Hi, here's the next one: a two-disc window cleaning robot, the corded kind that clings to the pane by suction and wipes as it walks. It's for a brand that sells online to people with tall windows and tiled walls they can't reach safely. Plan on 50,000 a year. The smallest pane is 400 mm square, so keep it within 330 mm long, 160 wide and 105 off the glass. People lift it overhead with one hand, so stay under 1.25 kg without lead and rope. The listing promises 2.8 kPa of suction and 80 W at 24 V. It must walk in any direction on upright glass with 0.2 kg extra for wet cloths and the pull of lead and rope, notice frames and open edges, and take 2 N m on a jammed disc without damage. The adapter is fixed: 24 V, 3.75 A, with a 5.5 x 2.1 mm locking plug. So is the safety rope, 3.5 mm thick.

If the mains fails, it has to stay on the glass for 20 minutes and sound an alarm. If it falls anyway, the rope's anchor must take 500 N along the body. People tug the lead too, so allow 50 N there. Expect water and glass cleaner. Returns are the other worry: units broken by couriers, and units that fell because someone put a washed cloth back badly. It should survive a one-metre drop in its carton, and a cloth should go on by hand, properly or not at all.

Our factory moulds and assembles small household appliances. Its moulds can have two side-moving parts at most. The line works with hand drivers, so no gears that need adjusting and nothing shimmed by feel.

## Design

**What the glass asks**

The robot walks by resting one disc and swinging the body about it while the other disc wipes; then they change over. The hardest moment is with the body level. I put the discs 152 mm apart with the mass near the middle, so the moment about the resting disc is (mass + 0.2 kg) x 9.81 x 0.076 m. At the full 1.25 kg that is 1.08 N m. At 1.05 kg it is 0.93 N m, so I take 1.05 kg as my budget.

The pads are 145 mm across. That leaves 7 mm between them and makes the robot 297 mm long. Only an outer land of each pad ring presses the cloth, so the vacuum reaches out to a circle of about 122 mm: 2,800 Pa x 0.0117 m² = 33 N a pad. The weight with payload is 12.3 N, so a single resting pad needs a friction of 12.3 / 33 = 0.37.

Twist is harder. At a friction of 0.4 one pad resists only 0.4 x 33 x 0.061 = 0.8 N m even with no weight to carry, less than the 0.93 that the level body asks. The wiping disc must therefore turn in the sense whose rubbing helps to lift the body. Both discs turn either way, so the controller can do that, but wet cloth on wet glass is the first thing to test.

**One fan for two pads**

A fan for each disc would keep one pad's leak from the other. But pressure comes from tip speed, so each fan would need an impeller of the same size at the same speed. A second motor like the first adds 102 g and takes the level moment to 1.01 N m, with nothing left of a 1 N m drive. I use one fan in the middle, over a duct that joins both discs. The price is that a leak under one pad lowers the suction under both. How much is left with a pad partly over an open edge must be measured before release; if it can't hold the robot, the ports must be narrowed.

The impeller is 74 mm across and sits directly on a brushless motor at 20,000 rpm. Its blade ends run at 76 m/s, and ½ x 1.2 x 76² gives 3.5 kPa. A fixed guide wheel above it takes out the swirl; I expect 2.8 kPa after losses, still to be tested. Air comes through the cloth and the open lattice of the wheel, up a port into the duct, through the fan, round its motor and out of slots in the two grip recesses. A hand in one grip leaves the other side open.

**Turning the discs**

The drive motor could stand upright over the gears. Its can would then end more than 80 mm off the glass, and 180 to 1 would need about three spur stages. Lying across the body, with its axis at 35 mm, it drives a two-start worm on 60 teeth, then spur gears of 13 and 78 teeth: 30 x 6 = 180. The motor gives 10 mN m at 11,200 rpm. With 0.67 for the worm and 0.96 for the spur stage, less 0.13 N m for lip seal and bushes, that makes 1.03 N m at 62 rpm, against the 0.93 needed. A current limit of 1.1 A sets the peak at about 2 N m.

At that peak the acetal worm wheel carries 20 N on teeth 5 mm wide, about 16 MPa at the root. The glass-filled nylon output gear carries about 90 N over 7.2 mm, about 50 MPa. The wheel's 6.8 mm hexagon sees a mean contact pressure of about 30 MPa. Acetal yields at about 65 MPa and moist glass-filled nylon bears about 100, so all are bearable for a stall; wear has to be tested. The worm doesn't lock itself. At rest both pads hold by friction and the controller shorts the motors.

A 683 ball bearing takes the worm's thrust both ways. The 8 mm output shaft runs in two oil-filled bronze bushes. Suction inside the lip seal, 100.6 mm across, pulls the body towards the glass with 22 N a disc, which the upper bush takes through a thrust washer. The drive cover bows under this, by up to 0.6 mm as I estimate, and the output gear rises with it. So the worm wheel stands 1 mm above that gear.

The gears lie in closed, greased cases at either end of the duct, so the damp air drawn from the glass doesn't pass them. A greased rubber lip on each wheel runs against the tray. Suction lifts the shaft against its washer, so end float takes nothing from the lip's bend.

**Cloth, rope and a power cut**

Each pad has an elastic hem and stretches over a polypropylene ring. Six pointed lugs on the wheel enter slots with wide mouths in that ring. If the lugs stand on top of the ring instead, it hangs 6.8 mm low, its six catches reach nothing and it drops off in the user's hand. Twelve slots give a fit every 30 degrees.

The rope passes round a bar moulded into the tray, up to 4.4 mm thick and 10 high. In shear 500 N gives 500 / (2 x 38 mm²) = 7 MPa. Ribs lead the pull to the gear case and stays to the cover posts.

A 24 V fan would need a step-up converter on the battery, one more thing that can let go. I have the fan wound for the battery's 14.8 V and let it control its own speed. Cells of 500 mAh would run the fan alone for 23 minutes, and for only 18 once a fifth of their capacity has gone. So I use four of 800 mAh, which are no larger and make the pack about 4 g heavier. They hold 11.8 Wh; at an estimated 19 W for the fan and 2 W for controller and buzzer that is 34 minutes. The fan then turns at 15,600 rpm for 1.7 kPa, or 40 N on both pads, and standing still asks a friction of 0.31.

**Making and closing it**

At 50,000 a year the large pieces are moulded in ABS. Only the cover needs side-moving parts, one for each grip with its slots; everything else opens straight, except the worm wheel, whose slanting teeth turn out of their cavity. One drive cover serves both ends, turned half a turn. Wheel, output gear, impeller and shroud are glass-filled nylon. Bushes and pinions are sintered, motor plates and battery strap stamped, worms and impeller hub turned from brass, output shafts cold headed. Gaskets are die-cut foam.

Everything goes into the tray from above. Bushes, pins and shafts come first, then the clusters and the motors, each motor with its plate, bearing and worm already on, and then the drive covers. Their spigots enter the gear cases and so set the upper bushes; no mesh is adjusted. Duct cover, fan, main board and battery follow. The supply and switch plugs have two and three poles and can't be swapped. Six screws from below close the cover, and a rib inside it stands on the battery's fence if it is put on the wrong way round. Wheels, pads and rope go on last. For service the pad rings come off by hand, which bares all six screws; jack and switch have looped leads, so the cover lifts before it is unplugged.

**Against the brief**

Size is met: 297 x 145 x 93 mm of 330 x 160 x 105. Mass isn't shown yet: 1.05 kg is my budget under the 1.25 allowed, and the pieces must still be added up. The body fits a 400 mm pane with 103 mm to spare; its walk there is to be tested. Suction of 2.8 kPa is to be tested. Running power of 80 W is to be tested: an estimated 40 W for the fan, 31 for the discs and 6 for charger and logic make 77 W, which leaves little for a fan that draws more. While the fan runs up, the total can reach 3.65 A, or 88 W, and with both discs stalled 3.75 A, which is all that the adapter gives, so the current limits must come down by their tolerance.

Walking in any direction with 0.2 kg is to be tested. The drive covers the weight by a tenth with the mass in the middle, but the battery at the nose, the wiping pad's drag and whatever a stronger rope eye adds in weight take from that margin, and the grip needs the wiping disc's help. The lead pulls at the tail, too: all 0.2 kg there, 110 mm from the middle, would add 0.2 x 9.81 x 0.11 = 0.22 N m, twice the margin. The real moments must be worked out; if they pass 1.03 N m, the motor must be stronger. A vacuum sensor is there to find open edges and motor current to find frames, both to be tested. On gears and hexagon the 2 N m stall is met by calculation; the whole drive is to be tested. The rope passes the eye's 5 x 4.4 mm. The jack takes a 5.5 x 2.1 mm plug; please confirm that its M8 x 0.75 thread suits the adapter's lock.

Twenty minutes on the battery is met by calculation, for worn cells too: with a fifth of their capacity gone, 34 x 0.8 leaves 27 minutes. A run on aged packs has to confirm it, and the friction of 0.31 on wet cloths. The buzzer gives the alarm. The rope anchor's bar meets 500 N along the body in shear, at 7 MPa of the 20 or so that ABS bears. Its bending and the ribs' hold on the gear case have still to be worked out; then a pull test has to confirm it. Sideways or straight off the glass I count on only about 250 N, and a robot that lets go with its body level jerks the rope from the side first. In those directions the need is missed. The eye with its ribs and stays must be strengthened to take 500 N there too, at the cost of a little weight. How high and thick they must be, and whether the gear case's 2 mm wall behind them bears the pull, has to be worked out and then pull-tested. A 50 N tug on the lead acts 17 mm above the jack's seat, 0.85 N m on a 2.2 mm panel with a ring rib under it: to be tested.

Water and cleaner are to be tested. The gears are shut off, but the damp exhaust flows round the fan motor, which has its driver inside, and shares the shell with the main board. If driver or board fails, the fan stops and the robot falls, so both get a moisture-proof coating, one more step in their making. The main board is sprayed with polyurethane varnish after soldering, with sockets, buzzer and vacuum sensor masked; the fan motor is bought with its driver coated. The carton drop is to be tested; I size the battery's strap for 50 g. A pad ring whose slots miss the lugs drops off by geometry; whether one snapped on at one side only can stay on, and whether people stretch the cloth evenly over it, is to be tested. The limits on moulds and on adjustment are met.

The model that follows doesn't yet have the stronger rope eye. Please don't release it for sale before that is in, since the rope is all that holds a robot that has let go.

design.py (build123d, millimetres) builds the pieces and their assembly, and ends with product, the parts list, where each made piece names the folder of its shop programs. Its other words: bodies: what moves as one, the first standing still; joins: how the copies of a body hold; joints: a tree, each at 0 in the pose drawn; holds_by: the pair that keeps a setting, or hand, or load; couples: gears, screws, belts and cables; cables: drawn only; order: each copy with the way it comes from, and how far; show: about six seconds of the product at work; stands: false if it is held, hung or bolted down; mounted: what a wall, door or bench holds; in_place: wound, tied or threaded where it sits; yearly: how many are made in a year; spec: the ratings, loads, sizes and flows of such a product; drives: what moves each axis; tools: tool points with their payload. Part 1 of 3:

FILE: design.py
import functools
import math

from build123d import *

# Two-disc window cleaning robot. Its sizes are taken with the glass at z = 0 and the nose, which has the lamps, toward +y; ON_WALL hangs it on an upright pane.

HANG_Z, NOSE_LEAN = 199.4, 31
WALL = 2
DRAFT, LEAD_IN = 0.7, 0.4
DISC_Y = 76
PAD_D, PAD_T, PAD_H = 145, 4, 16

# Cover: a stadium with rim band, flank and sloping band, under an arched top
RIM_R, RIM_Z = 69.5, 26
LEDGE_R, LEDGE_Z = 69.2, 35
FLANK_R, FLANK_Z = 67.5, 37.5
SHOULDER_R, SHOULDER_Z = 62, 62
BAND_LEAN = 41
ARCH = [(0, 92.5), (26, 89.6), (50, 82), (70, 75), (93, 70.6), (120, 67.3), (150, 64)]
CROWN_R = 1500
GRIP_Y, GRIP_END_R, GRIP_TOP_Z, GRIP_FLOOR_Z = 53, 7, 88.8, 61.2
GRIP_X, GRIP_BACK_R, GRIP_COVE_Z, GRIP_COVE_W = 35, 115, 71, 9.5
GRIP_WALL, GRIP_RIBS_Y, GRIP_RIB_X, GRIP_RIB_Z = 1.5, (-12, 0, 12), 59.5, 44
VENTS, VENT_PITCH, VENT_W, VENT_Z, VENT_LIP = 11, 5.7, 2.2, 72.5, 7
NOTCH_W, NOTCH_Y = 13, 137.6
KEY_Y, KEY_Z = -128.8, 44  # turned end for end, the cover stands 10 mm proud with this rib on the battery's fence
LAMP_Y, LAMP_PITCH, LENS_D = 93.5, 12, 4.6
WINDOW_Y, WINDOW_L, WINDOW_W, WINDOW_T = 76.5, 44, 19.5, 1.2
SWITCH_Y, SWITCH_D, BEZEL_D, BUTTON_D = 53, 12, 16.5, 10
LABEL_Y, LABEL_L, LABEL_W, LABEL_T, LABEL_SINK = -87, 54, 17, 0.25, 0.4
JACK_Y, JACK_D, JACK_NOSE, NUT_T = -110, 8, 6, 2
PANEL_T, PANEL_SINK = 2.2, 0.1  # seats of switch and jack
JACK_RIB_D, JACK_RIB_Z = 20, 62.5
PLUG_TURN, PLUG_H, PLUG_ARM = 212, 17, 26
CORD_D, FERRITE_L, FERRITE_REACH = 4.2, 32, 69
ROPE_D, ROPE_TURN, ROPE_Z, KNOT_X, KNOT_L, TAG_L = 3.5, 240, 28, -7, 14, 34

# Tray
BASE_Z = 18
FLOOR_Z = BASE_Z + WALL
BASE_R, LIP_H, LIP_T = 65, 3, 1.5
EYE_W, EYE_L, EYE_Y, EYE_TOP_Z, BAR_Z, BAR_TOP_Z = 5, 4.4, 140.6, 33, 21.5, 31.5
EYE_RIB_T, EYE_RIB_Z, STAY_T = 2.4, 32, 1.6
PANEL_L, PANEL_W, PANEL_DEPTH = 76, 42, 0.3  # recess for the rating label, between the discs
PORT_R = 47.5
RIM_LEAD_X, RIM_LEAD_Z, RIM_LEAD_D, RIM_CLIPS = 63, 28, 1.3, ((1, 26), (1, -14), (1, -60), (-1, -69))
PACK_CLIP, PACK_CLIP_Z, PACK_CLIP_PITCH, PACK_LEAD_D = (-54.5, -7.5), 49, 2.9, 1.4
POST_D, POST_Z = 9.4, 51.5
BOSS_D, PILOT_D, PILOT_L, CLEAR_D = 6, 2.3, 8.8, 3.2  # for tapping screws 2.9
SMALL_BOSS_D, SMALL_PILOT_D, SMALL_CLEAR_D = 4.6, 1.7, 2.4  # for tapping screws 2.2

# Disc drive: two-start worm on 60 teeth, spur gears 13 to 78, 180 to 1 in all
MODULE, PRESSURE_ANGLE, BACKLASH, SHIFT = 0.6, 20, 0.12, 0.35
STARTS, WORM_TEETH, PINION_TEETH, GEAR_TEETH = 2, 60, 13, 78
WORM_PITCH_D, WORM_L, WORM_HUB_D, WORM_HUB_L, WORM_RELIEF_D, WORM_RELIEF_L, WORM_NOSE_D = 6.6, 12, 5, 7, 3.1, 11, 4.2
MOTOR_X, MOTOR_Y, MOTOR_Z = 24, 47, 35
MOTOR_D, MOTOR_L, MOTOR_BOSS_D, MOTOR_BOSS_L, MOTOR_HOLES, MOTOR_TABS = 27.7, 38, 10, 2.5, 16, 18  # size 385 can motor
MOTOR_SHAFT_D, MOTOR_END_D, MOTOR_SHOULDER_L, MOTOR_SHAFT_L, ARMATURE_D = 4, 3, 35, 57, 17
CRADLES_X, HUMP_X, CLAMP_X, CLAMP_SPAN = (32, 57), (30, 59), 54, 41
HUMP_SLOTS, HUMP_STRAP_W, HUMP_SLOT_L = 3, 3.5, 22
BEARING_D, BEARING_W, BEARING_WALL, BEARING_LIP_D = 7, 3, 1.4, 5.6  # ball bearing 683
PLATE_T, PLATE_W, MOTOR_GASKET_W, MOTOR_GAP_W, MOTOR_GAP_Z = 1.52, 28, 26.4, 21.6, 29
PIN_D, PIN_L, PIN_Z, PIN_BOSS_D = 2.5, 22, 19.6, 6.2
CLUSTER_Z, STEP_Z, CLUSTER_TOP_Z, PINION_BORE = 24.5, 33, 38, PIN_D + 0.1  # the worm wheel stands clear of the output gear, which rises as suction bows the drive cover
GEAR_Z, GEAR_TOP_Z, GEAR_HOLES, GEAR_HOLE_D = 24.8, 32, 6, 5.5
SHAFT_D, SHAFT_Z, SHAFT_TOP_Z, SHAFT_PLAY = 8, 10.5, 41, 0.05
WHEEL_HEX, WHEEL_HEX_Z = 6.8, 16.8
GEAR_HEX, COLLAR_Z, COLLAR_TOP_Z = 10, 24.3, 34
BUSH_D, BUSH_L, FLANGE_D, FLANGE_T, LOWER_BUSH_Z = 11, 6, 14, 1.5, 24
BUSH_KEY_D, BUSH_BOSS_D, SHIM_T = 1.6, 15.2, 0.5
CASE_R, BAY_R, BAY_X, CASE_X, CASE_Y, SPIGOT_Z, SPIGOT_PLAY = 25, 20.3, -35, 19.35, 41.2, 39.6, 0.05
UPPER_BUSH_Z = COLLAR_TOP_Z + SHIM_T
BEARING_X = MOTOR_X - MOTOR_SHOULDER_L - BEARING_W / 2
WORM_X = BEARING_X - BEARING_W / 2
HELIX = math.degrees(math.asin(STARTS * MODULE / WORM_PITCH_D))
WORM_MODULE = MODULE / math.cos(math.radians(HELIX))  # along the worm, and round its wheel
LEAD = math.pi * WORM_MODULE * STARTS
WORM_WHEEL_R = WORM_MODULE * WORM_TEETH / 2
TWIST = math.degrees(math.tan(math.radians(HELIX)) / WORM_WHEEL_R)  # of the worm wheel's teeth, for each mm of height
CENTRES = MODULE * (PINION_TEETH + GEAR_TEETH) / 2
CLUSTER_Y = MOTOR_Y + WORM_PITCH_D / 2 + WORM_WHEEL_R
CLUSTER_X = -math.sqrt(CENTRES**2 - (DISC_Y - CLUSTER_Y) ** 2)

# Suction duct and fan
DUCT_TOP_Z, GASKET_T, GASKET_GAP, GASKET_LAP = 41, 1.5, 1, 1
LID_Z = DUCT_TOP_Z + GASKET_GAP
LID_TOP_Z = LID_Z + WALL
DUCT_X, DUCT_Y, SEAM_Y, SEAM_GAP = 15.35, 39, 44, 0.4
GRID_PITCH, GRID_H, RIB_T, EAR_D = 14, 1, 1.2, 9.2
INLET_D, SPIGOT_H = 27.6, 3
FAN_R, FAN_SEAT_Z, FAN_EAR_Z, FAN_SCREW_R, FAN_SCREW_WAYS = 40, 58, 52.5, 46.5, (0, 120, 180, 300)
FAN_FLOOR_R = FAN_R + 3.5
COLLAR_R, FAN_COLLAR_Z, OUTLETS = 24.5, 70, 6
FAN_CLIP_X, FAN_CLIP_Y, FAN_CLIP_Z, FAN_CLIP_W = 30, 10, 64, 3.3
FAN_MOTOR_D, FAN_MOTOR_L, FAN_BOSS_D, FAN_HOLES, FAN_SHAFT_D, FAN_END_D, MAGNET_D = 36, 25, 13, 25, 4, 3, 15
IMPELLER_D, EYE_D, BLADES, BLADE_T, BLADE_SWEEP = 74, 24, 9, 1.2, 55
SHROUD_Z, DISC_T, IMPELLER_TOP_Z, WELD_DEPTH = 45.2, 1.6, 52.4, 0.4
GUIDE_Z, GUIDE_T, GUIDE_HUB_R, VANES, VANE_SWEEP = 53.5, 1.3, 17.4, 11, 42
HUB_D, HUB_L, HUB_BORE, HUB_GROOVE_D, HUB_GROOVE_W = 6.35, 7.5, FAN_END_D - 0.03, 5, 2
HUB_Z = IMPELLER_TOP_Z - HUB_L
NIPPLE, NIPPLE_H, TUBE_GRIP = (-41, -67.3), 7, 4

# Wheel and pad ring
WHEEL_R, WHEEL_Z, WHEEL_STEP_Z, WHEEL_TOP_Z, WHEEL_HUB_R, WHEEL_HUB_Z = 49, 6.6, 13, 16.6, 7, 5.6
SPOKES, SPOKE_T, WHEEL_RIBS_R = 12, 1.6, (14, 28)
CATCHES, CATCH_R, CATCH_W, CATCH_T, CATCH_DEPTH, LUG_W, LUG_Z, LUG_POINT = 6, 43, 7, 1.4, 0.5, 5, 8.6, 1.6
SLOT_W, SLOT_TOP_Z, SLOT_MOUTH_W = LUG_W + 0.3, 12.4, 18
RING_RIBS, RING_T, RING_COLLAR_R, RING_TOP_Z, RING_LAND_R, SEAT_T, HEM_BITE = 24, 1.8, 50.9, 15.4, 57.5, 1.6, 0.6
ELASTIC_D, ELASTIC_R, ELASTIC_Z = 2, 52, 12.4
SEAL_R, SEAL_Z, SEAL_W, SEAL_H, SEAL_LIP_R, SEAL_LIP_T, SEAL_BEND = 46.3, 13.8, 1.3, 1.6, 50.3, 0.8, 0.55
WAVE_T = 0.5

# Battery and boards
PACK_L, PACK_W, PACK_T, PACK_Y = 56, 59, 15, 99  # four 14500 cells side by side in their sleeve, with the protection board across their ends
PACK_Z, FENCE_W, FENCE_T, FENCE_Z = LID_TOP_Z + GASKET_GAP, 13, 1.4, 54
STRAP_X, STRAP_Y, STRAP_W, STRAP_T, STRAP_R = 36, 96, 10, 0.76, 1
MAIN_Y, MAIN_Z, MAIN_T = -98, 47.5, 1.6
MAIN_OUTLINE = [(59, -70), (59, -85), (49, -90), (49, -103), (29, -107), (29, -129), (19, -129), (12, -127)]
MAIN_SCREWS = [(s * x, y) for x, y in ((54.5, -79), (24, -124.5)) for s in (1, -1)]
LAMP_BOARD_Y, LAMP_BOARD_Z, LAMP_BOARD_L, LAMP_BOARD_W, LAMP_SCREW_X, SMALL_T = 81, 63.4, 63, 33, 27.5, 1.2
LENS_Z, LENS_FOOT_H, LENS_POCKET_D = LAMP_BOARD_Z + SMALL_T, 2.2, 4
UNDER_X, UNDER_Y, UNDER_Z, UNDER_W, UNDER_L, UNDER_SCREW_Y = 52, -1.5, 27, 16, 43, 18
UNDER_LENS_X, UNDER_LENS_L, UNDER_LENS_W = 49.5, 26, 6
SENSOR, SENSOR_H = (-7, -85), 8.5
SOCKETS = {  # kind, x, y, turn
    "supply": ("VH2", 29.5, -83, 180), "switch": ("VH3", 17.5, -83, 180), "battery": ("XH3", -33, -75, 0), "fan": ("XH4", 3, -75, 0),
    "lamps": ("PH6", -18.5, -75, 0), "under": ("PH6", 42, -85, 0), "nose": ("XH2", 44, -96, 90), "tail": ("XH2", -44, -96, 270)}
LAMP_SOCKET, UNDER_SOCKET = (-15, 71.5, 0), (UNDER_X + 4, UNDER_Y, 270)
PH_PITCH, XH_PITCH, VH_PITCH, VH_HOLE_D = 2, 2.5, 3.96, 1.7  # JST PH, XH and VH
XH_H, PH_H, PH_SIDE, VH_SIDE = 9.8, 8, (9, 2.6), (19, 4.5)  # JST plugs as mated: height, or reach and height of the leads

LOW = (Align.CENTER, Align.CENTER, Align.MIN)
CUT = Mode.SUBTRACT
SIDES = (0, 180)
HALF_TURNS = [Rot(0, 0, turn) for turn in SIDES]


def lean(height, angle=DRAFT):
    return abs(height) * math.tan(math.radians(angle))


def polar(r, angle):
    return r * math.cos(math.radians(angle)), r * math.sin(math.radians(angle))


def both(spots):
    """Places at the nose drive, and their twins half a turn round at the tail."""
    return [*spots, *((-x, -y) for x, y in spots)]


def twins(shape):
    return [shape.rotate(Axis.Z, turn) for turn in SIDES]


DISCS, CLUSTERS = both([(0, DISC_Y)]), both([(CLUSTER_X, CLUSTER_Y)])
COVER_SCREWS = both([(39, 115), (-39, 115), (56, -30)])
STRAP_SCREWS = [(STRAP_X, STRAP_Y), (-STRAP_X, STRAP_Y)]
CASE_SCREWS = [((-47, 49), 43), *zip(STRAP_SCREWS, (209, -70))]  # each with the way of its tie rib
DUCT_SCREWS = [((-34, 32.5), 90), ((42.5, 23), 180)]
DRIVE_SCREWS = [*((CLAMP_X, MOTOR_Y + s * CLAMP_SPAN / 2) for s in (-1, 1)), *(spot for spot, _ in CASE_SCREWS)]
FLOOR_SCREWS = both([spot for spot, _ in DUCT_SCREWS])
LID_SCREWS = both(DRIVE_SCREWS) + FLOOR_SCREWS
TRAY_POSTS = [(LID_SCREWS, LID_Z), (MAIN_SCREWS, MAIN_Z)]
FAN_SCREWS = [polar(FAN_SCREW_R, way) for way in FAN_SCREW_WAYS]
LAMP_SCREWS = [(s * LAMP_SCREW_X, LAMP_BOARD_Y) for s in (1, -1)]
UNDER_SCREWS = [(UNDER_X, UNDER_Y + s * UNDER_SCREW_Y) for s in (1, -1)]
LAMPS = [(k * LAMP_PITCH, LAMP_Y) for k in (-1, 0, 1)]


def section(points, plane=Plane.XZ):
    """A closed outline; a third number rounds that corner."""
    with BuildSketch(plane) as sketch:
        Polygon(*[p[:2] for p in points], align=None)
        for p in points:
            if len(p) > 2:
                fillet(sketch.vertices().sort_by_distance((*p[:2], 0))[0], p[2])
    return sketch.sketch


def boss(spots, d, root, tip, draft=DRAFT, mode=Mode.ADD):
    """Round bosses or cored holes, d across at the tip and wider at the root."""
    ends = sorted([(tip, d / 2), (root, d / 2 + math.copysign(lean(tip - root, draft), draft))])
    with Locations(*[(x, y, ends[0][0]) for x, y in spots]):
        if draft:
            Cone(ends[0][1], ends[1][1], abs(tip - root), align=LOW, mode=mode)
        else:
            Cylinder(d / 2, abs(tip - root), align=LOW, mode=mode)


def lead_in(spots, d, mouth, way, mode=CUT):
    """A chamfer at the mouth of holes that lead up (1) or down (-1)."""
    boss(spots, d - 0.2, mouth, mouth + way * (LEAD_IN + 0.1), 45, mode)


def pilot(spots, d, mouth, floor, mode=CUT):
    """Cored holes for tapping screws, d across at half depth."""
    boss(spots, d - lean(floor - mouth, 0.55), mouth, floor, 0.55, mode)
    lead_in(spots, d, mouth, math.copysign(1, floor - mouth), mode)


def rib(x0, x1, y0, y1, root, tip, draft=DRAFT):
    """A drafted block, with these sizes at its tip."""
    more = math.copysign(lean(tip - root, draft), draft)
    corners = lambda g, z: [(x0 - g, y0 - g, z), (x1 + g, y0 - g, z), (x1 + g, y1 + g, z), (x0 - g, y1 + g, z)]
    return Solid.make_loft([Wire.make_polygon(corners(more, root)), Wire.make_polygon(corners(0, tip))], ruled=True)


def clip(x, y, root, floor, top, slot, places=(0,)):
    """A fork that stands across leads; they are pressed down into its slots."""
    half, mouth = max(places) + slot / 2 + RIB_T, slot / 2 + 0.4
    with BuildPart() as fork:
        add(rib(x - half, x + half, y - RIB_T / 2, y + RIB_T / 2, root, top))
        for middle in places:
            side = [(slot / 2, floor), (slot / 2 + lean(top - floor), top - 0.8), (mouth, top + 0.3)]
            extrude(section([(x + middle + s * u, z) for s in (1, -1) for u, z in side[::s]], Plane.XZ.offset(-y)), amount=2, both=True, mode=CUT)
    return fork.part


def around(shape, count, start=0):
    return [shape.rotate(Axis.Z, start + 360 * k / count) for k in range(count)]


def along_motor(d, x0, x1):
    return Solid.make_cylinder(d / 2, x1 - x0, Plane((x0, MOTOR_Y, MOTOR_Z), z_dir=(1, 0, 0)))


def stadium(points):
    """The half section, led round the two disc axes."""
    half = Pos(0, DISC_Y) * section(points)
    with BuildPart() as body:
        extrude(half, amount=2 * DISC_Y, dir=(0, -1, 0))
        revolve(half, Axis((0, DISC_Y, 0), (0, 0, 1)), 180)
        add(body.part.rotate(Axis.Z, 180))
    return body.part


# ---------------------------------------------------------------- cover

@functools.cache
def arch_curve():
    return Edge.make_spline([Vector(0, -y, z) for y, z in ARCH[:0:-1]] + [Vector(0, y, z) for y, z in ARCH])


def on_top(y, sink=0):
    """The plane that touches the top on its middle line."""
    low, high = 0, 1
    for _ in range(30):
        mid = (low + high) / 2
        low, high = (mid, high) if (arch_curve() @ mid).Y < y else (low, mid)
    return Plane(arch_curve() @ mid, x_dir=(1, 0, 0), z_dir=Vector(1, 0, 0).cross(arch_curve() % mid)).offset(-sink)


def under_arch(drop):
    """All that lies under the crowned top, lowered by drop."""
    top = Pos(0, 0, -drop) * arch_curve()
    a, b = top @ 0, top @ 1
    face = Face(Wire([top, *Wire.make_polygon([b, (0, b.Y, 0), (0, a.Y, 0), a], close=False).edges()]))
    crown = Axis((0, 0, -CROWN_R), (0, 1, 0))
    return Solid.revolve(face.rotate(crown, -4), 8, crown)


def shell_outline(inset):
    band = 36
    shoulder_r, shoulder_z = SHOULDER_R - 0.92 * inset, SHOULDER_Z - 0.45 * inset
    return [(0, RIM_Z - inset), (RIM_R - inset, RIM_Z - inset), (LEDGE_R - inset, LEDGE_Z - 0.3 * inset, 1.5), (FLANK_R - 0.92 * inset, FLANK_Z - 0.4 * inset, 1.5),
            (shoulder_r, shoulder_z, 3 - inset / 2), (shoulder_r - lean(band, BAND_LEAN), shoulder_z + band), (0, shoulder_z + band)]


def grip_mouth():
    """The grip recess as seen from the side."""
    mid_z = GRIP_FLOOR_Z + GRIP_END_R
    slope = 2 * math.atan2(GRIP_TOP_Z - mid_z - GRIP_END_R, GRIP_Y)
    y, z = GRIP_Y + GRIP_END_R * math.sin(slope), mid_z + GRIP_END_R * math.cos(slope)
    with BuildSketch(Plane.YZ.offset(SHOULDER_R + 2)) as mouth:
        with BuildLine():
            ThreePointArc((-y, z), (0, GRIP_TOP_Z), (y, z))
            for s in (1, -1):
                ThreePointArc((s * y, z), (s * (GRIP_Y + GRIP_END_R), mid_z), (s * GRIP_Y, GRIP_FLOOR_Z))
            Line((-GRIP_Y, GRIP_FLOOR_Z), (GRIP_Y, GRIP_FLOOR_Z))
        make_face()
    return mouth.sketch


def grip_back(grow):
    """The hollow back of the grip with its cove; grown, it is the inner face of that wall."""
    centre, x = GRIP_X + GRIP_BACK_R, GRIP_X - grow
    cove, foot = (x, GRIP_COVE_Z - 0.2 * grow), (x + GRIP_COVE_W, GRIP_FLOOR_Z - 1 - 0.9 * grow)
    head = (x - grow / 5, 100)
    with BuildPart() as back:
        with BuildSketch(Plane.XZ):
            with BuildLine():
                Polyline(cove, head, (centre, head[1]), (centre, foot[1]), foot)
                TangentArc(cove, foot, tangent=(0.35, -1))
            make_face()
        revolve(axis=Axis((centre, 0, 0), (0, 0, 1)))
    return back.part.rotate(Axis((centre, 0, 0), (0, 0, 1)), 180)


@functools.cache
def grip_recess():
    """The right grip with its exhaust slots, as a slide forms it."""
    with BuildPart() as recess:
        extrude(grip_mouth(), amount=-34, taper=1)
        add(grip_back(0), mode=Mode.INTERSECT)
        for k in range(VENTS):
            y = (k - (VENTS - 1) / 2) * VENT_PITCH
            top = on_top(y).origin.Z - VENT_LIP
            with BuildSketch(Plane.YZ.offset(GRIP_X - 2 * WALL)):
                with Locations((y, (VENT_Z + top) / 2)):
                    RectangleRounded(VENT_W, top - VENT_Z, 0.6)
            extrude(amount=12)
    return recess.part


def window_outline(grow, z):
    with BuildSketch(Plane.XY.offset(z)) as outline:
        with Locations((0, WINDOW_Y)):
            SlotOverall(WINDOW_L + 2 * grow, WINDOW_W + 2 * grow)
    return outline.sketch


def window_slice(grow, upper, lower):
    """The window's outline between two depths under the top."""
    with BuildPart() as piece:
        extrude(window_outline(grow, SHOULDER_Z), amount=25)
        add(under_arch(upper), mode=Mode.INTERSECT)
        add(under_arch(lower), mode=CUT)
    return piece.part


def seat(y, d, upper, lower):
    """An upright round patch between two planes that lean with the top."""
    with BuildPart() as patch:
        boss([(0, y)], d, POST_Z, 100, draft=0)
        split(bisect_by=on_top(y, upper), keep=Keep.BOTTOM)
        split(bisect_by=on_top(y, lower), keep=Keep.TOP)
    return patch.part


def notch(grow, foot):
    return rib(-NOTCH_W / 2 - grow, NOTCH_W / 2 + grow, NOTCH_Y - grow, 160, 80, foot)


@functools.cache
def cover_skin():
    """The outside of the cover, with all that the cavity forms."""
    with BuildPart() as skin:
        add(stadium(shell_outline(0)))
        add(under_arch(0), mode=Mode.INTERSECT)
        fillet(skin.faces().sort_by(Axis.Z)[-1].edges(), 1.5)
        add(twins(notch(0, RIM_Z - 3)), mode=CUT)
        add(window_slice(0.15, -1, WINDOW_T), mode=CUT)
        extrude(window_outline(-2, SHOULDER_Z), amount=25, mode=CUT)
        boss(LAMPS, LENS_D, SHOULDER_Z, 80, draft=0, mode=CUT)
        for y, d, flat in ((SWITCH_Y, SWITCH_D + 0.3, BEZEL_D + 0.6), (JACK_Y, JACK_D + 0.4, 12.5)):
            add(seat(y, flat, -2, PANEL_SINK), mode=CUT)
            add(seat(y, d, -1, 5), mode=CUT)
        with BuildSketch(on_top(LABEL_Y, LABEL_SINK)):
            RectangleRounded(LABEL_L + 0.6, LABEL_W + 0.6, 3.3)
        extrude(amount=2, taper=-15, mode=CUT)
    return skin.part


@functools.cache
def cover_room():
    """The inside of the cover, less its bosses and ribs."""
    with BuildPart() as grip_wall:
        end, floor = GRIP_Y + GRIP_END_R + 1.5, GRIP_FLOOR_Z - WALL + 0.2
        extrude(section([(-end, floor, GRIP_END_R + 1), (end, floor, GRIP_END_R + 1), (end + 0.5, 99), (-end - 0.5, 99)], Plane.YZ.offset(25)), amount=45, dir=(1, 0, 0))
        add(grip_back(GRIP_WALL), mode=Mode.INTERSECT)
    with BuildPart() as jack_rib:
        boss([(0, JACK_Y)], JACK_RIB_D, 75, JACK_RIB_Z)
        boss([(0, JACK_Y)], JACK_RIB_D - 2 * RIB_T, JACK_RIB_Z, 75, mode=CUT)
    with BuildPart() as room:
        add(stadium(shell_outline(WALL)))
        add(under_arch(WALL + 0.1), mode=Mode.INTERSECT)
        add(twins(grip_wall.part), mode=CUT)
        add(twins(notch(WALL, EYE_TOP_Z + 0.3)), mode=CUT)
        add(rib(-RIB_T / 2, RIB_T / 2, 1 - NOTCH_Y, KEY_Y, 70, KEY_Z), mode=CUT)
        add(window_slice(1.5, 1, WINDOW_T + 1.6), mode=CUT)
        for y, flat in ((SWITCH_Y, BEZEL_D + 1), (JACK_Y, 14)):
            add(seat(y, flat, 1, PANEL_SINK + PANEL_T), mode=CUT)
        add(jack_rib.part, mode=CUT)
        boss(LAMPS, LENS_D + 2.4, 75, LENS_Z + LENS_FOOT_H, mode=CUT)
        boss(LAMP_SCREWS, SMALL_BOSS_D, 75, LAMP_BOARD_Z + SMALL_T, mode=CUT)
        pilot(LAMP_SCREWS, SMALL_PILOT_D, LAMP_BOARD_Z + 1, 70.8, Mode.ADD)
        boss(COVER_SCREWS, BOSS_D, 70, POST_Z, mode=CUT)
        for x, y in COVER_SCREWS:
            corner = abs(y) > DISC_Y
            way = math.atan2(y - math.copysign(DISC_Y, y) if corner else 0, x)
            add(Location((x, y, 0), math.degrees(way)) * rib(2, 12, -RIB_T / 2, RIB_T / 2, 70, POST_Z + 1), mode=CUT)
            pilot([(x, y)], PILOT_D, POST_Z - 0.1, 64.5 if corner else 60, Mode.ADD)
        for y in GRIP_RIBS_Y:
            add(twins(rib(GRIP_RIB_X, FLANK_R, y - RIB_T / 2, y + RIB_T / 2, GRIP_FLOOR_Z, GRIP_RIB_Z)), mode=CUT)
    return room.part


def make_cover():
    with BuildPart() as cover:
        add(cover_skin())
        add(twins(grip_recess()), mode=CUT)
        add(cover_room(), mode=CUT)
    return cover.part


def make_window():
    with BuildPart() as window:
        add(window_slice(0, 0, WINDOW_T))
    return window.part


def make_lens():
    height, dome, r = on_top(LAMP_Y).origin.Z - LENS_Z, 0.6, LENS_D / 2 - 0.1
    pocket = LENS_POCKET_D / 2
    with BuildPart() as lens:
        with BuildSketch(Plane.XZ):
            with BuildLine():
                Polyline((0, height + dome), (0, 1.4), (pocket - 0.2, 1.4), (pocket, 0), (r + 1.1, 0), (r + 1, LENS_FOOT_H), (r, LENS_FOOT_H), (r, height - 0.2))
                TangentArc((0, height + dome), (r, height - 0.2), tangent=(1, 0))
            make_face()
        revolve(axis=Axis.Z)
    return lens.part


def make_label():
    with BuildPart() as label:
        with BuildSketch():
            RectangleRounded(LABEL_L, LABEL_W, 3)
        extrude(amount=LABEL_T)
    return label.part


# ---------------------------------------------------------------- tray and duct

CASE_ROUNDS = [((0, DISC_Y), CASE_R), ((CLUSTER_X, CLUSTER_Y), BAY_R)]
FENCE_Y = (PACK_Y - PACK_W / 2 - 0.3, PACK_Y + PACK_W / 2 + 0.3)


def duct_outline(grow, z):
    with BuildSketch(Plane.XY.offset(z)) as outline:
        RectangleRounded(2 * (DUCT_X + grow), 2 * (DUCT_Y + grow), max(grow, 1))
    return outline.sketch


def duct_solid(grow, root, tip, draft):
    return rib(-DUCT_X - grow, DUCT_X + grow, -DUCT_Y - grow, DUCT_Y + grow, root, tip, draft)


def case_solid(grow, root, tip, draft):
    """The nose drive's gear case: round the output gear, round the worm wheel, and along the worm."""
    with BuildPart() as case:
        for centre, r in CASE_ROUNDS:
            boss([centre], 2 * (r + grow), root, tip, draft)
        add(rib(BAY_X - grow, CASE_X + grow, CASE_Y - grow, CLUSTER_Y, root, tip, draft))
    return case.part


def tray_outline():
    return [(0, BASE_Z), (BASE_R, BASE_Z, 5), (RIM_R - 0.5, RIM_Z - 1), (RIM_R - 0.45, RIM_Z)]


def rope_way(way):
    """The room for the rope round the bar of the eye, above (1) or below (-1) the rim."""
    reach = 9
    with BuildPart() as channel:
        add(rib(0.2 - EYE_W / 2, EYE_W / 2 - 0.2, EYE_Y - 2, 150, RIM_Z + way * reach, RIM_Z, 1))
        bar = [(EYE_Y - 2.5, (BAR_Z + BAR_TOP_Z) / 2), (EYE_Y + 0.9, BAR_Z, 2), (147, BAR_Z), (147, BAR_TOP_Z - 3), (143.6, BAR_TOP_Z, 1.5), (EYE_Y + 0.9, BAR_TOP_Z, 2)]
        extrude(section(bar, Plane.YZ), amount=EYE_W, both=True, mode=CUT)
        for rise in (0, way * reach):
            with BuildSketch(Plane.XY.offset(RIM_Z + rise)):
                with Locations((0, EYE_Y - EYE_L / 2)):
                    RectangleRounded(EYE_W + 2 * lean(rise, 1), EYE_L + 2 * lean(rise, 1), 1.7)
        loft(ruled=True)
    return channel.part


def rope_eye():
    """The eye fills the foot of the cover's notch. Two ribs lead the rope's pull to the gear case, and two stays to the cover's posts."""
    root, lug, back = FLOOR_Z - 0.5, NOTCH_W / 2 - 0.3, EYE_Y - EYE_L - WALL - 0.4
    post = Vector(COVER_SCREWS[0])
    stay = post - Vector(lug - 1, back + 1)
    with BuildPart() as eye:
        add(rib(-lug, lug, back, 150, root, EYE_TOP_Z))
        for s in (1, -1):
            add(rib(*sorted((s * (lug - 0.3 - EYE_RIB_T), s * (lug - 0.3))), DISC_Y + CASE_R - 1, back + 1, root, EYE_TOP_Z - 0.5))
            add(Location((s * post.X, post.Y), math.degrees(math.atan2(-stay.Y, -s * stay.X))) * rib(3.5, stay.length, -STAY_T / 2, STAY_T / 2, root, EYE_RIB_Z))
    return eye.part


def bush_outline(d, key_d, z):
    """A bush with its two keys, or its seat."""
    with BuildSketch(Plane.XY.offset(z)) as outline:
        Circle(d / 2)
        with PolarLocations(BUSH_D / 2, 2):
            Circle(key_d / 2)
    return outline.sketch


def bush_seats(spots, z):
    with BuildSketch(Plane.XY.offset(z)) as seats:
        with Locations(*spots):
            add(bush_outline(BUSH_D, BUSH_KEY_D + 0.2, 0))
    return seats.sketch


def bearing_pocket():
    """Holds the worm's ball bearing on three webs, between two lips that take the worm's thrust from the outer ring."""
    t, r, half, root, top = BEARING_WALL, BEARING_D / 2, BEARING_W / 2 + 0.05, FLOOR_Z - 0.5, MOTOR_Z + 2
    with BuildPart() as pocket:
        for s in (1, -1):
            add(rib(*sorted((BEARING_X + s * half, BEARING_X + s * (half + t))), CASE_Y - 1, MOTOR_Y + r + t, root, top))
        for y0, y1, tip in ((CASE_Y - 0.5, MOTOR_Y - r, top), (MOTOR_Y - t / 2, MOTOR_Y + t / 2, MOTOR_Z - r + 0.5), (MOTOR_Y + r, MOTOR_Y + r + t, top)):
            add(rib(BEARING_X - half - t / 2, BEARING_X + half + t / 2, y0, y1, root, tip))
        for d, reach in ((BEARING_D, half), (BEARING_LIP_D, half + t + 0.5)):
            add(along_motor(d, BEARING_X - reach, BEARING_X + reach), mode=CUT)
            add(rib(BEARING_X - reach, BEARING_X + reach, MOTOR_Y - d / 2, MOTOR_Y + d / 2, top + 1, MOTOR_Z, 1), mode=CUT)
    return pocket.part


def tray_walls():
    """The duct between two closed gear cases. The air comes up in front of each case, and never reaches the gears."""
    root, jamb, face = FLOOR_Z - 0.5, MOTOR_GASKET_W / 2, CASE_X + WALL
    with BuildPart() as case:
        add(case_solid(WALL, root, LID_Z, 0.6))
        add(rib(DUCT_X + 1, face - 0.1, MOTOR_Y - jamb, CASE_Y, root, LID_Z, 0.6))
        add(rib(face - 0.15, face + 8, MOTOR_Y - PLATE_W / 2 - 1, MOTOR_Y + PLATE_W / 2 + 0.4, root - 1, LID_Z + 1, -0.6), mode=CUT)
        for (x, y), way in CASE_SCREWS + DUCT_SCREWS:
            add(Location((x, y, 0), way) * rib(2, 26, -RIB_T / 2, RIB_T / 2, root, DUCT_TOP_Z - 3))
        add(case_solid(0, root - 1, LID_Z + 1, -0.6), mode=CUT)
        add(rib(DUCT_X + WALL + 0.3, MOTOR_X, MOTOR_Y - MOTOR_GAP_W / 2, MOTOR_Y + MOTOR_GAP_W / 2, LID_Z + 1, MOTOR_GAP_Z), mode=CUT)
        add(rib(DUCT_X + WALL + 0.4, CASE_X - 0.3, MOTOR_Y - MOTOR_GAP_W / 2 + 0.1, CASE_Y + 1, MOTOR_GAP_Z + 1, root - 1), mode=CUT)
    with BuildPart() as walls:
        add(twins(case.part))
        add(duct_solid(WALL, root, LID_Z - 0.5, 0.6))
        add(duct_solid(0, root - 1, LID_Z + 1, -0.6), mode=CUT)
        add(duct_solid(WALL + GASKET_LAP + 0.2, LID_Z + 1, DUCT_TOP_Z, 2), mode=CUT)
    return walls.part


def make_tray():
    lip_r = RIM_R - WALL - 0.3
    lip = [(lip_r, RIM_Z), (lip_r - 0.1, RIM_Z + LIP_H - 0.6), (lip_r - 0.5, RIM_Z + LIP_H), (lip_r - LIP_T, RIM_Z + LIP_H), (lip_r - LIP_T - 0.1, RIM_Z - 2.4)]
    root = FLOOR_Z - 0.5
    with BuildPart() as outside:
        add(stadium([*tray_outline(), (RIM_R - 0.6, EYE_TOP_Z + 0.5, 1), (0, EYE_TOP_Z + 0.5)]))
    with BuildPart() as eye:
        add(rope_eye())
        add(outside.part, mode=Mode.INTERSECT)
        add(case_solid(WALL / 2, BASE_Z, LID_Z, 0), mode=CUT)
    with BuildPart() as cradles:
        half = MOTOR_D / 2 + 2.2
        add([rib(x - 0.8, x + 0.8, MOTOR_Y - half, MOTOR_Y + half, root, MOTOR_Z - 2) for x in CRADLES_X])
        add(along_motor(MOTOR_D + 0.04, MOTOR_X, MOTOR_X + MOTOR_L), mode=CUT)
        add(rib(MOTOR_X + MOTOR_L + 0.15, BASE_R + 1.5, MOTOR_Y - 0.8, MOTOR_Y + 0.8, root, RIM_Z) & outside.part)
        add(bearing_pocket())
    with BuildPart() as fence:
        add(rib(-FENCE_W / 2, FENCE_W / 2, FENCE_Y[1], FENCE_Y[1] + FENCE_T, root, FENCE_Z, 0.6))
        for s in (1, -1):
            x = s * (NOTCH_W / 2 - 0.6 - EYE_RIB_T / 2)
            add(rib(x - FENCE_T / 2, x + FENCE_T / 2, FENCE_Y[1] - 14, FENCE_Y[1] + 0.5, EYE_RIB_Z, PACK_Z))
    with BuildPart() as clips:
        for s, y in RIM_CLIPS:
            add(clip(s * RIM_LEAD_X, y, root, RIM_LEAD_Z - RIM_LEAD_D / 2 - 0.1, RIM_LEAD_Z + 4.5, RIM_LEAD_D + 0.1))
            add(rib(*sorted((s * (RIM_LEAD_X + 1.2), s * (BASE_R + 1.3))), y - 0.5, y + 0.5, FLOOR_Z + 1, RIM_Z + 2))
        add(clip(*PACK_CLIP, root, PACK_CLIP_Z - PACK_LEAD_D / 2 - 0.1, PACK_CLIP_Z + 3, PACK_LEAD_D + 0.1, (-PACK_CLIP_PITCH, 0, PACK_CLIP_PITCH)))
    with BuildPart() as tray:
        add(stadium([*tray_outline(), *lip, (BASE_R - 1.3, FLOOR_Z, 3), (0, FLOOR_Z)]))
        add(twins(eye.part))
        for way in (1, -1):
            add(twins(rope_way(way)), mode=CUT)
        add(tray_walls())
        add(twins(cradles.part))
        add([fence.part, clips.part])
        with BuildSketch(Plane.XY.offset(BASE_Z)):
            with Locations(*DISCS):
                Circle(PORT_R)
            RectangleRounded(2 * DUCT_X - 1, 2 * DUCT_Y - 1, 1, mode=Mode.INTERSECT)
        extrude(amount=WALL, mode=CUT)
        with BuildSketch(Plane.XY.offset(BASE_Z)):
            RectangleRounded(PANEL_L, PANEL_W, 3)
        extrude(amount=PANEL_DEPTH, mode=CUT)
        for x, y in DISCS:
            add([Pos(x, y) * spoke for spoke in around(rib(6.5, CASE_R + 0.5, -0.7, 0.7, root, FLOOR_Z + 2.2), 5, 196)])
        boss(DISCS, BUSH_BOSS_D, root, LOWER_BUSH_Z - FLANGE_T)
        extrude(bush_seats(DISCS, BASE_Z), amount=BUSH_L, mode=CUT)
        boss(CLUSTERS, PIN_BOSS_D, root, CLUSTER_Z - 0.1)
        boss(CLUSTERS, PIN_D, PIN_Z, CLUSTER_Z, draft=0, mode=CUT)
        lead_in(DISCS, BUSH_D, LOWER_BUSH_Z - FLANGE_T, -1)
        lead_in(CLUSTERS, PIN_D, CLUSTER_Z - 0.1, -1)
        boss([NIPPLE], 3, root, FLOOR_Z + NIPPLE_H, draft=2)
        boss([NIPPLE], 1.2, BASE_Z, FLOOR_Z + NIPPLE_H, draft=0, mode=CUT)
        for spots, top in TRAY_POSTS:
            boss(spots, BOSS_D, root, top)
            pilot(spots, PILOT_D, top, top - PILOT_L)
            boss(spots, 3.4, BASE_Z, top - PILOT_L - 1.5, mode=CUT)
        boss(UNDER_SCREWS, SMALL_BOSS_D, root, UNDER_Z)
        pilot(UNDER_SCREWS, SMALL_PILOT_D, UNDER_Z, root)
        boss(COVER_SCREWS, POST_D, root, POST_Z)
        boss(COVER_SCREWS, 6, BASE_Z - 1, POST_Z - WALL, mode=CUT)
        boss(COVER_SCREWS, CLEAR_D, POST_Z - WALL, POST_Z, draft=0, mode=CUT)
        with BuildSketch(Plane.XY.offset(BASE_Z)):
            with Locations((UNDER_LENS_X, UNDER_Y)):
                SlotOverall(UNDER_LENS_L + 0.3, UNDER_LENS_W + 0.3, rotation=90)
        extrude(amount=WALL, mode=CUT)
    return tray.part


def make_under_lens():
    with BuildPart() as lens:
        with BuildSketch():
            SlotOverall(UNDER_LENS_L, UNDER_LENS_W, rotation=90)
        extrude(amount=WALL)
        with BuildSketch(Plane.XY.offset(WALL)):
            SlotOverall(UNDER_LENS_L + 4, UNDER_LENS_W + 4, rotation=90)
        extrude(amount=1)
        with BuildSketch(Plane.XY.offset(1.4)):
            SlotOverall(UNDER_LENS_L - 2.6, UNDER_LENS_W - 2.6, rotation=90)
        extrude(amount=WALL, mode=CUT)
    return lens.part


def make_duct_gasket():
    with BuildPart() as gasket:
        extrude(duct_outline(WALL + GASKET_LAP, 0), amount=GASKET_T)
        extrude(duct_outline(-GASKET_LAP, 0), amount=GASKET_T, mode=CUT)
    return gasket.part


MOTOR_WINDOW = 12.4  # half the width that the covers leave free for a motor's can


def make_duct_cover():
    """The duct's lid and the fan's floor. The gasket is stuck to its underside, round a lip."""
    root, left, right = LID_TOP_Z - 0.5, BAY_X - 4, MOTOR_X - SEAM_GAP
    with BuildPart() as lip:
        extrude(duct_outline(-GASKET_LAP - 0.1, LID_Z), amount=-WALL)
        extrude(duct_outline(-GASKET_LAP - 0.1 - RIB_T, LID_Z), amount=-WALL, mode=CUT)
        add(rib(-DUCT_X, DUCT_X, -10, 10, LID_Z + 1, LID_Z - 3, 0), mode=CUT)
    with BuildPart() as lid:
        with BuildSketch(Plane.XY.offset(LID_Z)):
            Circle(FAN_FLOOR_R)
            with Locations(*both([((left + right) / 2, SEAM_Y / 2)])):
                RectangleRounded(right - left, SEAM_Y, 1)
            with Locations(*FLOOR_SCREWS, *FAN_SCREWS):
                Circle(EAR_D / 2)
            with Locations(*[Location((x, y), math.degrees(math.atan2(y, x))) * Pos(-4, 0) for x, y in FLOOR_SCREWS + FAN_SCREWS]):
                Rectangle(8, EAR_D - 1)
            with Locations(*both([(right + 10, MOTOR_Y)])):
                Rectangle(20, 2 * MOTOR_WINDOW, mode=CUT)
            with Locations(*both([(0, SEAM_Y + 5)])):
                Rectangle(100, 10, mode=CUT)
            Circle(INLET_D / 2, mode=CUT)
        extrude(amount=WALL)
        add(lip.part)
        boss(FLOOR_SCREWS, CLEAR_D, LID_Z, LID_TOP_Z, draft=0, mode=CUT)
        boss(FAN_SCREWS, BOSS_D, root, FAN_EAR_Z)
        pilot(FAN_SCREWS, PILOT_D, FAN_EAR_Z, FAN_EAR_Z - PILOT_L)
        revolve(section([(FAN_R - 1.7, root), (FAN_R - 0.15, root), (FAN_R - 0.2, LID_TOP_Z + SPIGOT_H - 0.5), (FAN_R - 0.6, LID_TOP_Z + SPIGOT_H), (FAN_R - 1.6, LID_TOP_Z + SPIGOT_H)]), Axis.Z)
    return lid.part


def make_drive_cover():
    """Closes one gear case and clamps its motor. Its spigot enters the case and so centres the upper bush; its tongue lies under the duct cover."""
    root, edge, wing, disc, cluster = LID_TOP_Z - 0.5, SEAM_Y + SEAM_GAP, MOTOR_D / 2 + 3.5, DISCS[:1], CLUSTERS[:1]
    pitch = (HUMP_X[1] - HUMP_X[0] - HUMP_STRAP_W) / HUMP_SLOTS
    with BuildPart() as hump:
        add(along_motor(MOTOR_D + 2 * WALL, MOTOR_X, MOTOR_X + MOTOR_L))
        add(rib(*HUMP_X, MOTOR_Y - wing, MOTOR_Y + wing, MOTOR_Z + MOTOR_D, LID_TOP_Z, -DRAFT), mode=Mode.INTERSECT)
    with BuildPart() as finger:
        add(rib(BEARING_X - 1, BEARING_X + 1, MOTOR_Y - 2, MOTOR_Y + 2, LID_Z + 0.5, MOTOR_Z + 2))
        add(along_motor(BEARING_D, BEARING_X - 2, BEARING_X + 2), mode=CUT)
    with BuildPart() as spigot:
        add(case_solid(-SPIGOT_PLAY - lean(LID_Z - SPIGOT_Z, 3), LID_Z, SPIGOT_Z, 3))
        add(case_solid(-1.5, LID_Z + 1, SPIGOT_Z - 1, -0.6), mode=CUT)
        split(bisect_by=Plane.XZ.offset(-edge - 0.5), keep=Keep.BOTTOM)
        add(rib(BAY_X + 0.4, CASE_X - 0.4, DUCT_Y + WALL + GASKET_LAP + SEAM_GAP, edge + 1.2, LID_Z, LID_Z - 1.6))
    with BuildPart() as lid:
        with BuildSketch(Plane.XY.offset(LID_Z)):
            for centre, r in CASE_ROUNDS:
                with Locations(centre):
                    Circle(r + WALL + 0.4)
            with Locations((BAY_X - WALL - 0.4, edge)):
                Rectangle(MOTOR_X - BAY_X + WALL, CLUSTER_Y - edge, align=Align.MIN)
            with Locations(((CASE_X + HUMP_X[1] + 1) / 2, MOTOR_Y)):
                RectangleRounded(HUMP_X[1] + 1 - CASE_X, 2 * wing, 3)
            with Locations((0, STRAP_Y)):
                SlotCenterToCenter(2 * STRAP_X, STRAP_W)
            with Locations(*DRIVE_SCREWS):
                Circle(EAR_D / 2)
            with Locations(*[Location(spot, way) * Pos(6, 0) for spot, way in CASE_SCREWS[:1]]):
                Rectangle(12, EAR_D - 1)
            with Locations((HUMP_X[0], edge)):
                Rectangle(100, 30, align=Align.MAX, mode=CUT)
            Circle(FAN_FLOOR_R + 2 * SEAM_GAP, mode=CUT)
        extrude(amount=WALL)
        add(hump.part)
        add(along_motor(MOTOR_D + 0.04, HUMP_X[0] - 1, HUMP_X[1] + 2), mode=CUT)
        for x0, x1 in ((MOTOR_X - SEAM_GAP, HUMP_X[0]), (HUMP_X[1], HUMP_X[1] + 2)):
            add(rib(x0, x1, MOTOR_Y - MOTOR_WINDOW, MOTOR_Y + MOTOR_WINDOW, LID_Z - 1, LID_TOP_Z + 1, 0), mode=CUT)
        for x in (HUMP_X[0] + k * pitch for k in range(HUMP_SLOTS)):  # the fan's exhaust cools the can through these slots
            add(rib(x + HUMP_STRAP_W, x + pitch, MOTOR_Y - HUMP_SLOT_L / 2, MOTOR_Y + HUMP_SLOT_L / 2, MOTOR_Z + MOTOR_D, LID_Z), mode=CUT)
        add([spigot.part, finger.part])
        for s in (-1, 1):
            add(rib(s * GRID_PITCH - RIB_T / 2, s * GRID_PITCH + RIB_T / 2, MOTOR_Y, STRAP_Y + 4, root, LID_TOP_Z + GRID_H))
        for y, right in ((DISC_Y - GRID_PITCH, 22), (DISC_Y, 25)):
            add(rib(BAY_X - 8, right, y - RIB_T / 2, y + RIB_T / 2, root, LID_TOP_Z + GRID_H))
        add(rib(-FENCE_W / 2, FENCE_W / 2, FENCE_Y[0] - FENCE_T, FENCE_Y[0], root, FENCE_Z))
        boss(disc, BUSH_BOSS_D, LID_Z + 0.5, UPPER_BUSH_Z + FLANGE_T)
        extrude(bush_seats(disc, UPPER_BUSH_Z), amount=BUSH_L - 1.3, mode=CUT)
        extrude(bush_seats(disc, UPPER_BUSH_Z + BUSH_L - 1.3), amount=1.5, taper=0.6, mode=CUT)
        boss(disc, SHAFT_D + 2, UPPER_BUSH_Z, LID_Z, draft=2, mode=CUT)
        boss(cluster, PIN_BOSS_D, LID_Z + 0.5, CLUSTER_TOP_Z + 0.3)
        boss(cluster, PIN_D + 0.1, CLUSTER_TOP_Z, LID_Z, draft=0, mode=CUT)
        lead_in(disc, BUSH_D, UPPER_BUSH_Z + FLANGE_T, 1)
        lead_in(cluster, PIN_D + 0.1, CLUSTER_TOP_Z + 0.3, 1)
        boss(DRIVE_SCREWS, CLEAR_D, LID_Z, LID_TOP_Z, draft=0, mode=CUT)
    return lid.part


# ---------------------------------------------------------------- fan

def fan_housing_outline():
    foot = LID_TOP_Z + GASKET_GAP
    inner = [(0, FAN_SEAT_Z), (COLLAR_R + 2, FAN_SEAT_Z), (FAN_R - 0.2, FAN_SEAT_Z - 1.5, 2), (FAN_R, foot)]
    outer = [(FAN_R + WALL, foot), (FAN_R + WALL - 0.25, FAN_SEAT_Z + 0.2, 3.8), (COLLAR_R + 1.8, FAN_SEAT_Z + WALL + 0.2), (COLLAR_R + 1.6, FAN_COLLAR_Z),
             (COLLAR_R + 0.15, FAN_COLLAR_Z), (COLLAR_R, FAN_SEAT_Z + WALL), (0, FAN_SEAT_Z + WALL)]
    return inner, outer


def make_fan_housing():
    inner, outer = fan_housing_outline()
    with BuildPart() as housing:
        revolve(section(inner + outer), Axis.Z)
        with BuildSketch(Plane.XY.offset(FAN_EAR_Z)):
            with Locations(*[Rot(0, 0, way) * Pos(FAN_SCREW_R - 3, 0) for way in FAN_SCREW_WAYS]):
                RectangleRounded(14, 8, 2)
            Circle(FAN_R + 1, mode=CUT)
            with Locations(*FAN_SCREWS):
                Circle(CLEAR_D / 2, mode=CUT)
        extrude(amount=WALL)
        with BuildSketch(Plane.XY.offset(FAN_SEAT_Z)):
            Circle(COLLAR_R - 0.3)
            Circle(FAN_MOTOR_D / 2 + 0.3, mode=CUT)
            with PolarLocations(COLLAR_R / 2, OUTLETS):
                Rectangle(COLLAR_R + 1, 3.5, mode=CUT)
            Circle(FAN_BOSS_D / 2 + 0.05)
            with Locations((FAN_HOLES / 2, 0), (-FAN_HOLES / 2, 0)):
                Circle(CLEAR_D / 2)
        extrude(amount=WALL, mode=CUT)
        add(around(rib(FAN_MOTOR_D / 2 + 0.5, COLLAR_R + 0.8, -RIB_T / 2, RIB_T / 2, FAN_SEAT_Z + 1, FAN_COLLAR_Z - 3), OUTLETS))
        for s in (1, -1):
            add(twins(clip(FAN_CLIP_X, s * FAN_CLIP_Y, FAN_SEAT_Z + 0.8, FAN_CLIP_Z - FAN_CLIP_W / 2, FAN_CLIP_Z + 3, FAN_CLIP_W)))
    return housing.part


GUIDE_SEAT_Z = FAN_SEAT_Z - 1.5


def make_guide_wheel():
    """Stands still over the impeller. Its vanes take the swirl out of the air at the rim, and lead it in to the outlets."""
    rim, hub, outer, inner = IMPELLER_D / 2, GUIDE_HUB_R, FAN_R - 1.3, GUIDE_HUB_R + 2.4
    with BuildPart() as vanes:
        with BuildSketch(Plane.XY.offset(GUIDE_Z)):
            spine = Edge.make_three_point_arc(polar(outer, 0), polar(0.6 * outer + 0.4 * inner, 0.65 * VANE_SWEEP), polar(inner, VANE_SWEEP))
            with PolarLocations(0, VANES):
                SlotArc(spine, BLADE_T)
        extrude(amount=FAN_SEAT_Z - GUIDE_Z, taper=DRAFT)
        add(turned([(0, GUIDE_Z - 1), (0, FAN_SEAT_Z - 0.1), (COLLAR_R + 2, FAN_SEAT_Z - 0.1), (FAN_R - 0.3, FAN_SEAT_Z - 1.6, 2), (FAN_R - 0.1, GUIDE_Z - 1)]), mode=Mode.INTERSECT)
    with BuildPart() as wheel:
        revolve(section([(FAN_SHAFT_D / 2 + 1, GUIDE_SEAT_Z), (hub - 1.5, GUIDE_SEAT_Z), (hub - 1.4, GUIDE_Z), (rim, GUIDE_Z), (rim, GUIDE_Z + GUIDE_T, 0.8), (hub + 0.1, GUIDE_Z + GUIDE_T, 1),
                         (hub, FAN_SEAT_Z), (FAN_SHAFT_D / 2 + 1, FAN_SEAT_Z)]), Axis.Z)
        add(vanes.part)
        boss([(s * FAN_HOLES / 2, 0) for s in (1, -1)], CLEAR_D, GUIDE_SEAT_Z, FAN_SEAT_Z, draft=0, mode=CUT)
    return wheel.part

def make_fan_gasket():
    with BuildPart() as gasket:
        with BuildSketch():
            Circle(FAN_R + 3.1)
            Circle(FAN_R - 0.1, mode=CUT)
        extrude(amount=GASKET_T)
    return gasket.part


def blades(thickness, z):
    """The backward-curved blades in plan."""
    inner, outer = EYE_D / 2 + 2, IMPELLER_D / 2 - 1.3
    with BuildSketch(Plane.XY.offset(z)) as plan:
        spine = Edge.make_three_point_arc(polar(inner, 0), polar((inner + outer) / 2, -0.55 * BLADE_SWEEP), polar(outer, -BLADE_SWEEP))
        with PolarLocations(0, BLADES):
            SlotArc(spine, thickness)
    return plan.sketch


def hub_outside(z):
    """The knurled outside of the impeller's hub with its locking groove, from z upward."""
    low, high = z + (HUB_L - HUB_GROOVE_W) / 2, z + (HUB_L + HUB_GROOVE_W) / 2
    return [(HUB_D / 2, z), (HUB_D / 2, low), (HUB_GROOVE_D / 2, low), (HUB_GROOVE_D / 2, high), (HUB_D / 2, high), (HUB_D / 2, z + HUB_L)]


def make_impeller_hub():
    with BuildPart() as hub:
        revolve(section([(HUB_BORE / 2, 0), *hub_outside(0), (HUB_BORE / 2 + 0.2, HUB_L), (HUB_BORE / 2, HUB_L - 0.2)]), Axis.Z)
    return hub.part


def make_impeller():
    under, tips = IMPELLER_TOP_Z - DISC_T, SHROUD_Z + DISC_T - WELD_DEPTH
    with BuildPart() as impeller:
        revolve(section([*hub_outside(HUB_Z)[::-1], (HUB_D / 2 + 1.5, HUB_Z), (HUB_D / 2 + 1.8, under, 1), (IMPELLER_D / 2, under), (IMPELLER_D / 2, IMPELLER_TOP_Z)]), Axis.Z)
        extrude(blades(BLADE_T + 2 * lean(under - tips), under), amount=tips - under, taper=DRAFT)
    return impeller.part


def make_shroud():
    top, r = SHROUD_Z + DISC_T, EYE_D / 2
    with BuildPart() as shroud:
        revolve(section([(r - 0.1, LID_Z + 0.4), (r + 1.3, LID_Z + 0.4), (r + 1.4, SHROUD_Z), (IMPELLER_D / 2, SHROUD_Z), (IMPELLER_D / 2, top), (r, top, 1)]), Axis.Z)
        extrude(blades(BLADE_T + 0.06, top - WELD_DEPTH), amount=1, mode=CUT)
    return shroud.part


# ---------------------------------------------------------------- disc drive

def gear_outline(teeth, z, shift=0, module=MODULE):
    """Involute teeth, the first along +x."""
    pitch = module * teeth / 2
    base, tip, root = pitch * math.cos(math.radians(PRESSURE_ANGLE)), pitch + (1 + shift) * MODULE, pitch - (1.25 - shift) * MODULE
    thick = (math.pi * module - BACKLASH) / 2 + 2 * shift * lean(MODULE, PRESSURE_ANGLE)
    involute = lambda r: math.tan(math.acos(base / r)) - math.acos(base / r)
    half = lambda r: math.degrees(thick / 2 / pitch + involute(pitch) - involute(max(r, base)))
    start = max(root, base)
    flank = [start, (start + tip) / 2, tip]
    with BuildSketch(Plane.XY.offset(z)) as outline:
        edges = []
        for k in range(teeth):
            a, step = 360 * k / teeth, 360 / teeth
            for s in (-1, 1):
                edges.append(Edge.make_three_point_arc(*[polar(r, a + s * half(r)) for r in flank]))
                if start > root:
                    edges.append(Edge.make_line(polar(root, a + s * half(root)), polar(start, a + s * half(start))))
            edges.append(Edge.make_line(polar(tip, a - half(tip)), polar(tip, a + half(tip))))
            edges.append(Edge.make_three_point_arc(polar(root, a + half(root)), polar(root - 0.06, a + step / 2), polar(root, a + step - half(root))))
        add(Face(Wire(edges)))
    return outline.sketch


def hexagon(flats, z):
    with BuildSketch(Plane.XY.offset(z)) as outline:
        RegularPolygon(flats / 2, 6, major_radius=False)
    return outline.sketch


def make_output_gear():
    hub, rim, mid = 8, MODULE * GEAR_TEETH / 2 - 3, (GEAR_Z + GEAR_TOP_Z) / 2
    with BuildPart() as gear:
        extrude(gear_outline(GEAR_TEETH, GEAR_Z, -SHIFT), amount=GEAR_TOP_Z - GEAR_Z, dir=(0, 0, 1))
        for s in (1, -1):
            revolve(section([(hub + 0.3, mid + s * 1.2), (rim - 0.2, mid + s * 1.2), (rim, mid + s * 4), (hub + 0.1, mid + s * 4)]), Axis.Z, mode=CUT)
        boss([(0, 0)], 2 * hub, mid, GEAR_TOP_Z + 0.2, draft=1)
        boss([(0, 0)], 2 * hub, mid, COLLAR_Z + 0.2, draft=1)
        boss([polar((hub + rim) / 2, 360 * k / GEAR_HOLES) for k in range(GEAR_HOLES)], GEAR_HOLE_D, GEAR_Z, GEAR_TOP_Z, draft=0, mode=CUT)
        extrude(hexagon(GEAR_HEX, COLLAR_Z), amount=COLLAR_TOP_Z - COLLAR_Z, mode=CUT)
    return gear.part


def make_pinion():
    """Its teeth run the whole height; the worm wheel is moulded round their upper part."""
    with BuildPart() as pinion:
        extrude(gear_outline(PINION_TEETH, CLUSTER_Z, SHIFT), amount=CLUSTER_TOP_Z - CLUSTER_Z, dir=(0, 0, 1))
        boss([(0, 0)], PINION_BORE, CLUSTER_Z, CLUSTER_TOP_Z, draft=0, mode=CUT)
    return pinion.part


def worm_wheel_hollows():
    hub, rim = MODULE * PINION_TEETH / 2 + 2.8, WORM_WHEEL_R - 2.8
    with BuildPart() as hollows:
        revolve(section([(hub + 0.2, STEP_Z + 2.2), (rim - 0.2, STEP_Z + 2.2), (rim, CLUSTER_TOP_Z), (hub, CLUSTER_TOP_Z)]), Axis.Z)
        extrude(gear_outline(PINION_TEETH, STEP_Z, SHIFT), amount=CLUSTER_TOP_Z - STEP_Z, dir=(0, 0, 1))
    return hollows.part


def make_worm_wheel():
    width = CLUSTER_TOP_Z - STEP_Z
    with BuildPart() as wheel:
        add(Solid.extrude_linear_with_rotation(gear_outline(WORM_TEETH, STEP_Z, module=WORM_MODULE).face(), (0, 0, STEP_Z), (0, 0, width), TWIST * width))
        add(worm_wheel_hollows(), mode=CUT)
    return wheel.part


WORM_D, WORM_ROOT_D = WORM_PITCH_D + 2 * MODULE, WORM_PITCH_D - 2.5 * MODULE
WORM_GAP = (LEAD / STARTS + BACKLASH) / 2 - 2 * lean(1.25 * MODULE, PRESSURE_ANGLE)
WORM_BORE, WORM_MESH = MOTOR_END_D - 0.02, WORM_X - CLUSTER_X


def make_worm():
    """Pressed home, its nose clamps the ball bearing's inner ring against the shoulder of the motor's shaft."""
    length, hub, nose = WORM_HUB_L + WORM_L, WORM_HUB_D / 2, WORM_NOSE_D / 2
    root, out, relief = WORM_ROOT_D / 2, WORM_D / 2 + 0.2, WORM_RELIEF_D / 2
    wide = WORM_GAP / 2 + lean(out - root, PRESSURE_ANGLE)
    with BuildPart() as groove:
        sweep(section([(root, -WORM_GAP / 2), (out, -wide), (out, wide), (root, WORM_GAP / 2)]), Wire([Edge.make_helix(LEAD, LEAD, root)]), is_frenet=True)
    with BuildPart() as worm:
        revolve(section([(relief + 0.1, 0), (nose, 0), (hub, hub - nose), (hub, WORM_HUB_L), (WORM_D / 2 - 0.6, WORM_HUB_L), (WORM_D / 2, WORM_HUB_L + 0.6), (WORM_D / 2, length),
                         (WORM_BORE / 2, length), (WORM_BORE / 2, WORM_RELIEF_L), (relief, WORM_RELIEF_L), (relief, 0.1)]), Axis.Z)
        for k in range(-4, 5):
            add(Pos(0, 0, WORM_MESH + k * LEAD / STARTS) * groove.part, mode=CUT)
    return worm.part


def make_output_shaft():
    r = (SHAFT_D - SHAFT_PLAY) / 2
    with BuildPart() as shaft:
        extrude(hexagon(WHEEL_HEX, SHAFT_Z), amount=WHEEL_HEX_Z - SHAFT_Z)
        revolve(section([(0, WHEEL_HEX_Z), (r, WHEEL_HEX_Z), (r, SHAFT_TOP_Z - 0.5), (r - 0.5, SHAFT_TOP_Z), (0, SHAFT_TOP_Z)]), Axis.Z)
        extrude(hexagon(GEAR_HEX, COLLAR_Z), amount=COLLAR_TOP_Z - COLLAR_Z)
        revolve(section([(0, SHAFT_Z), (1.5, SHAFT_Z), (1.5, SHAFT_Z + 8), (1.25, SHAFT_Z + 8), (1.25, SHAFT_Z + 10), (0, SHAFT_Z + 10.7)]), Axis.Z, mode=CUT)
    return shaft.part
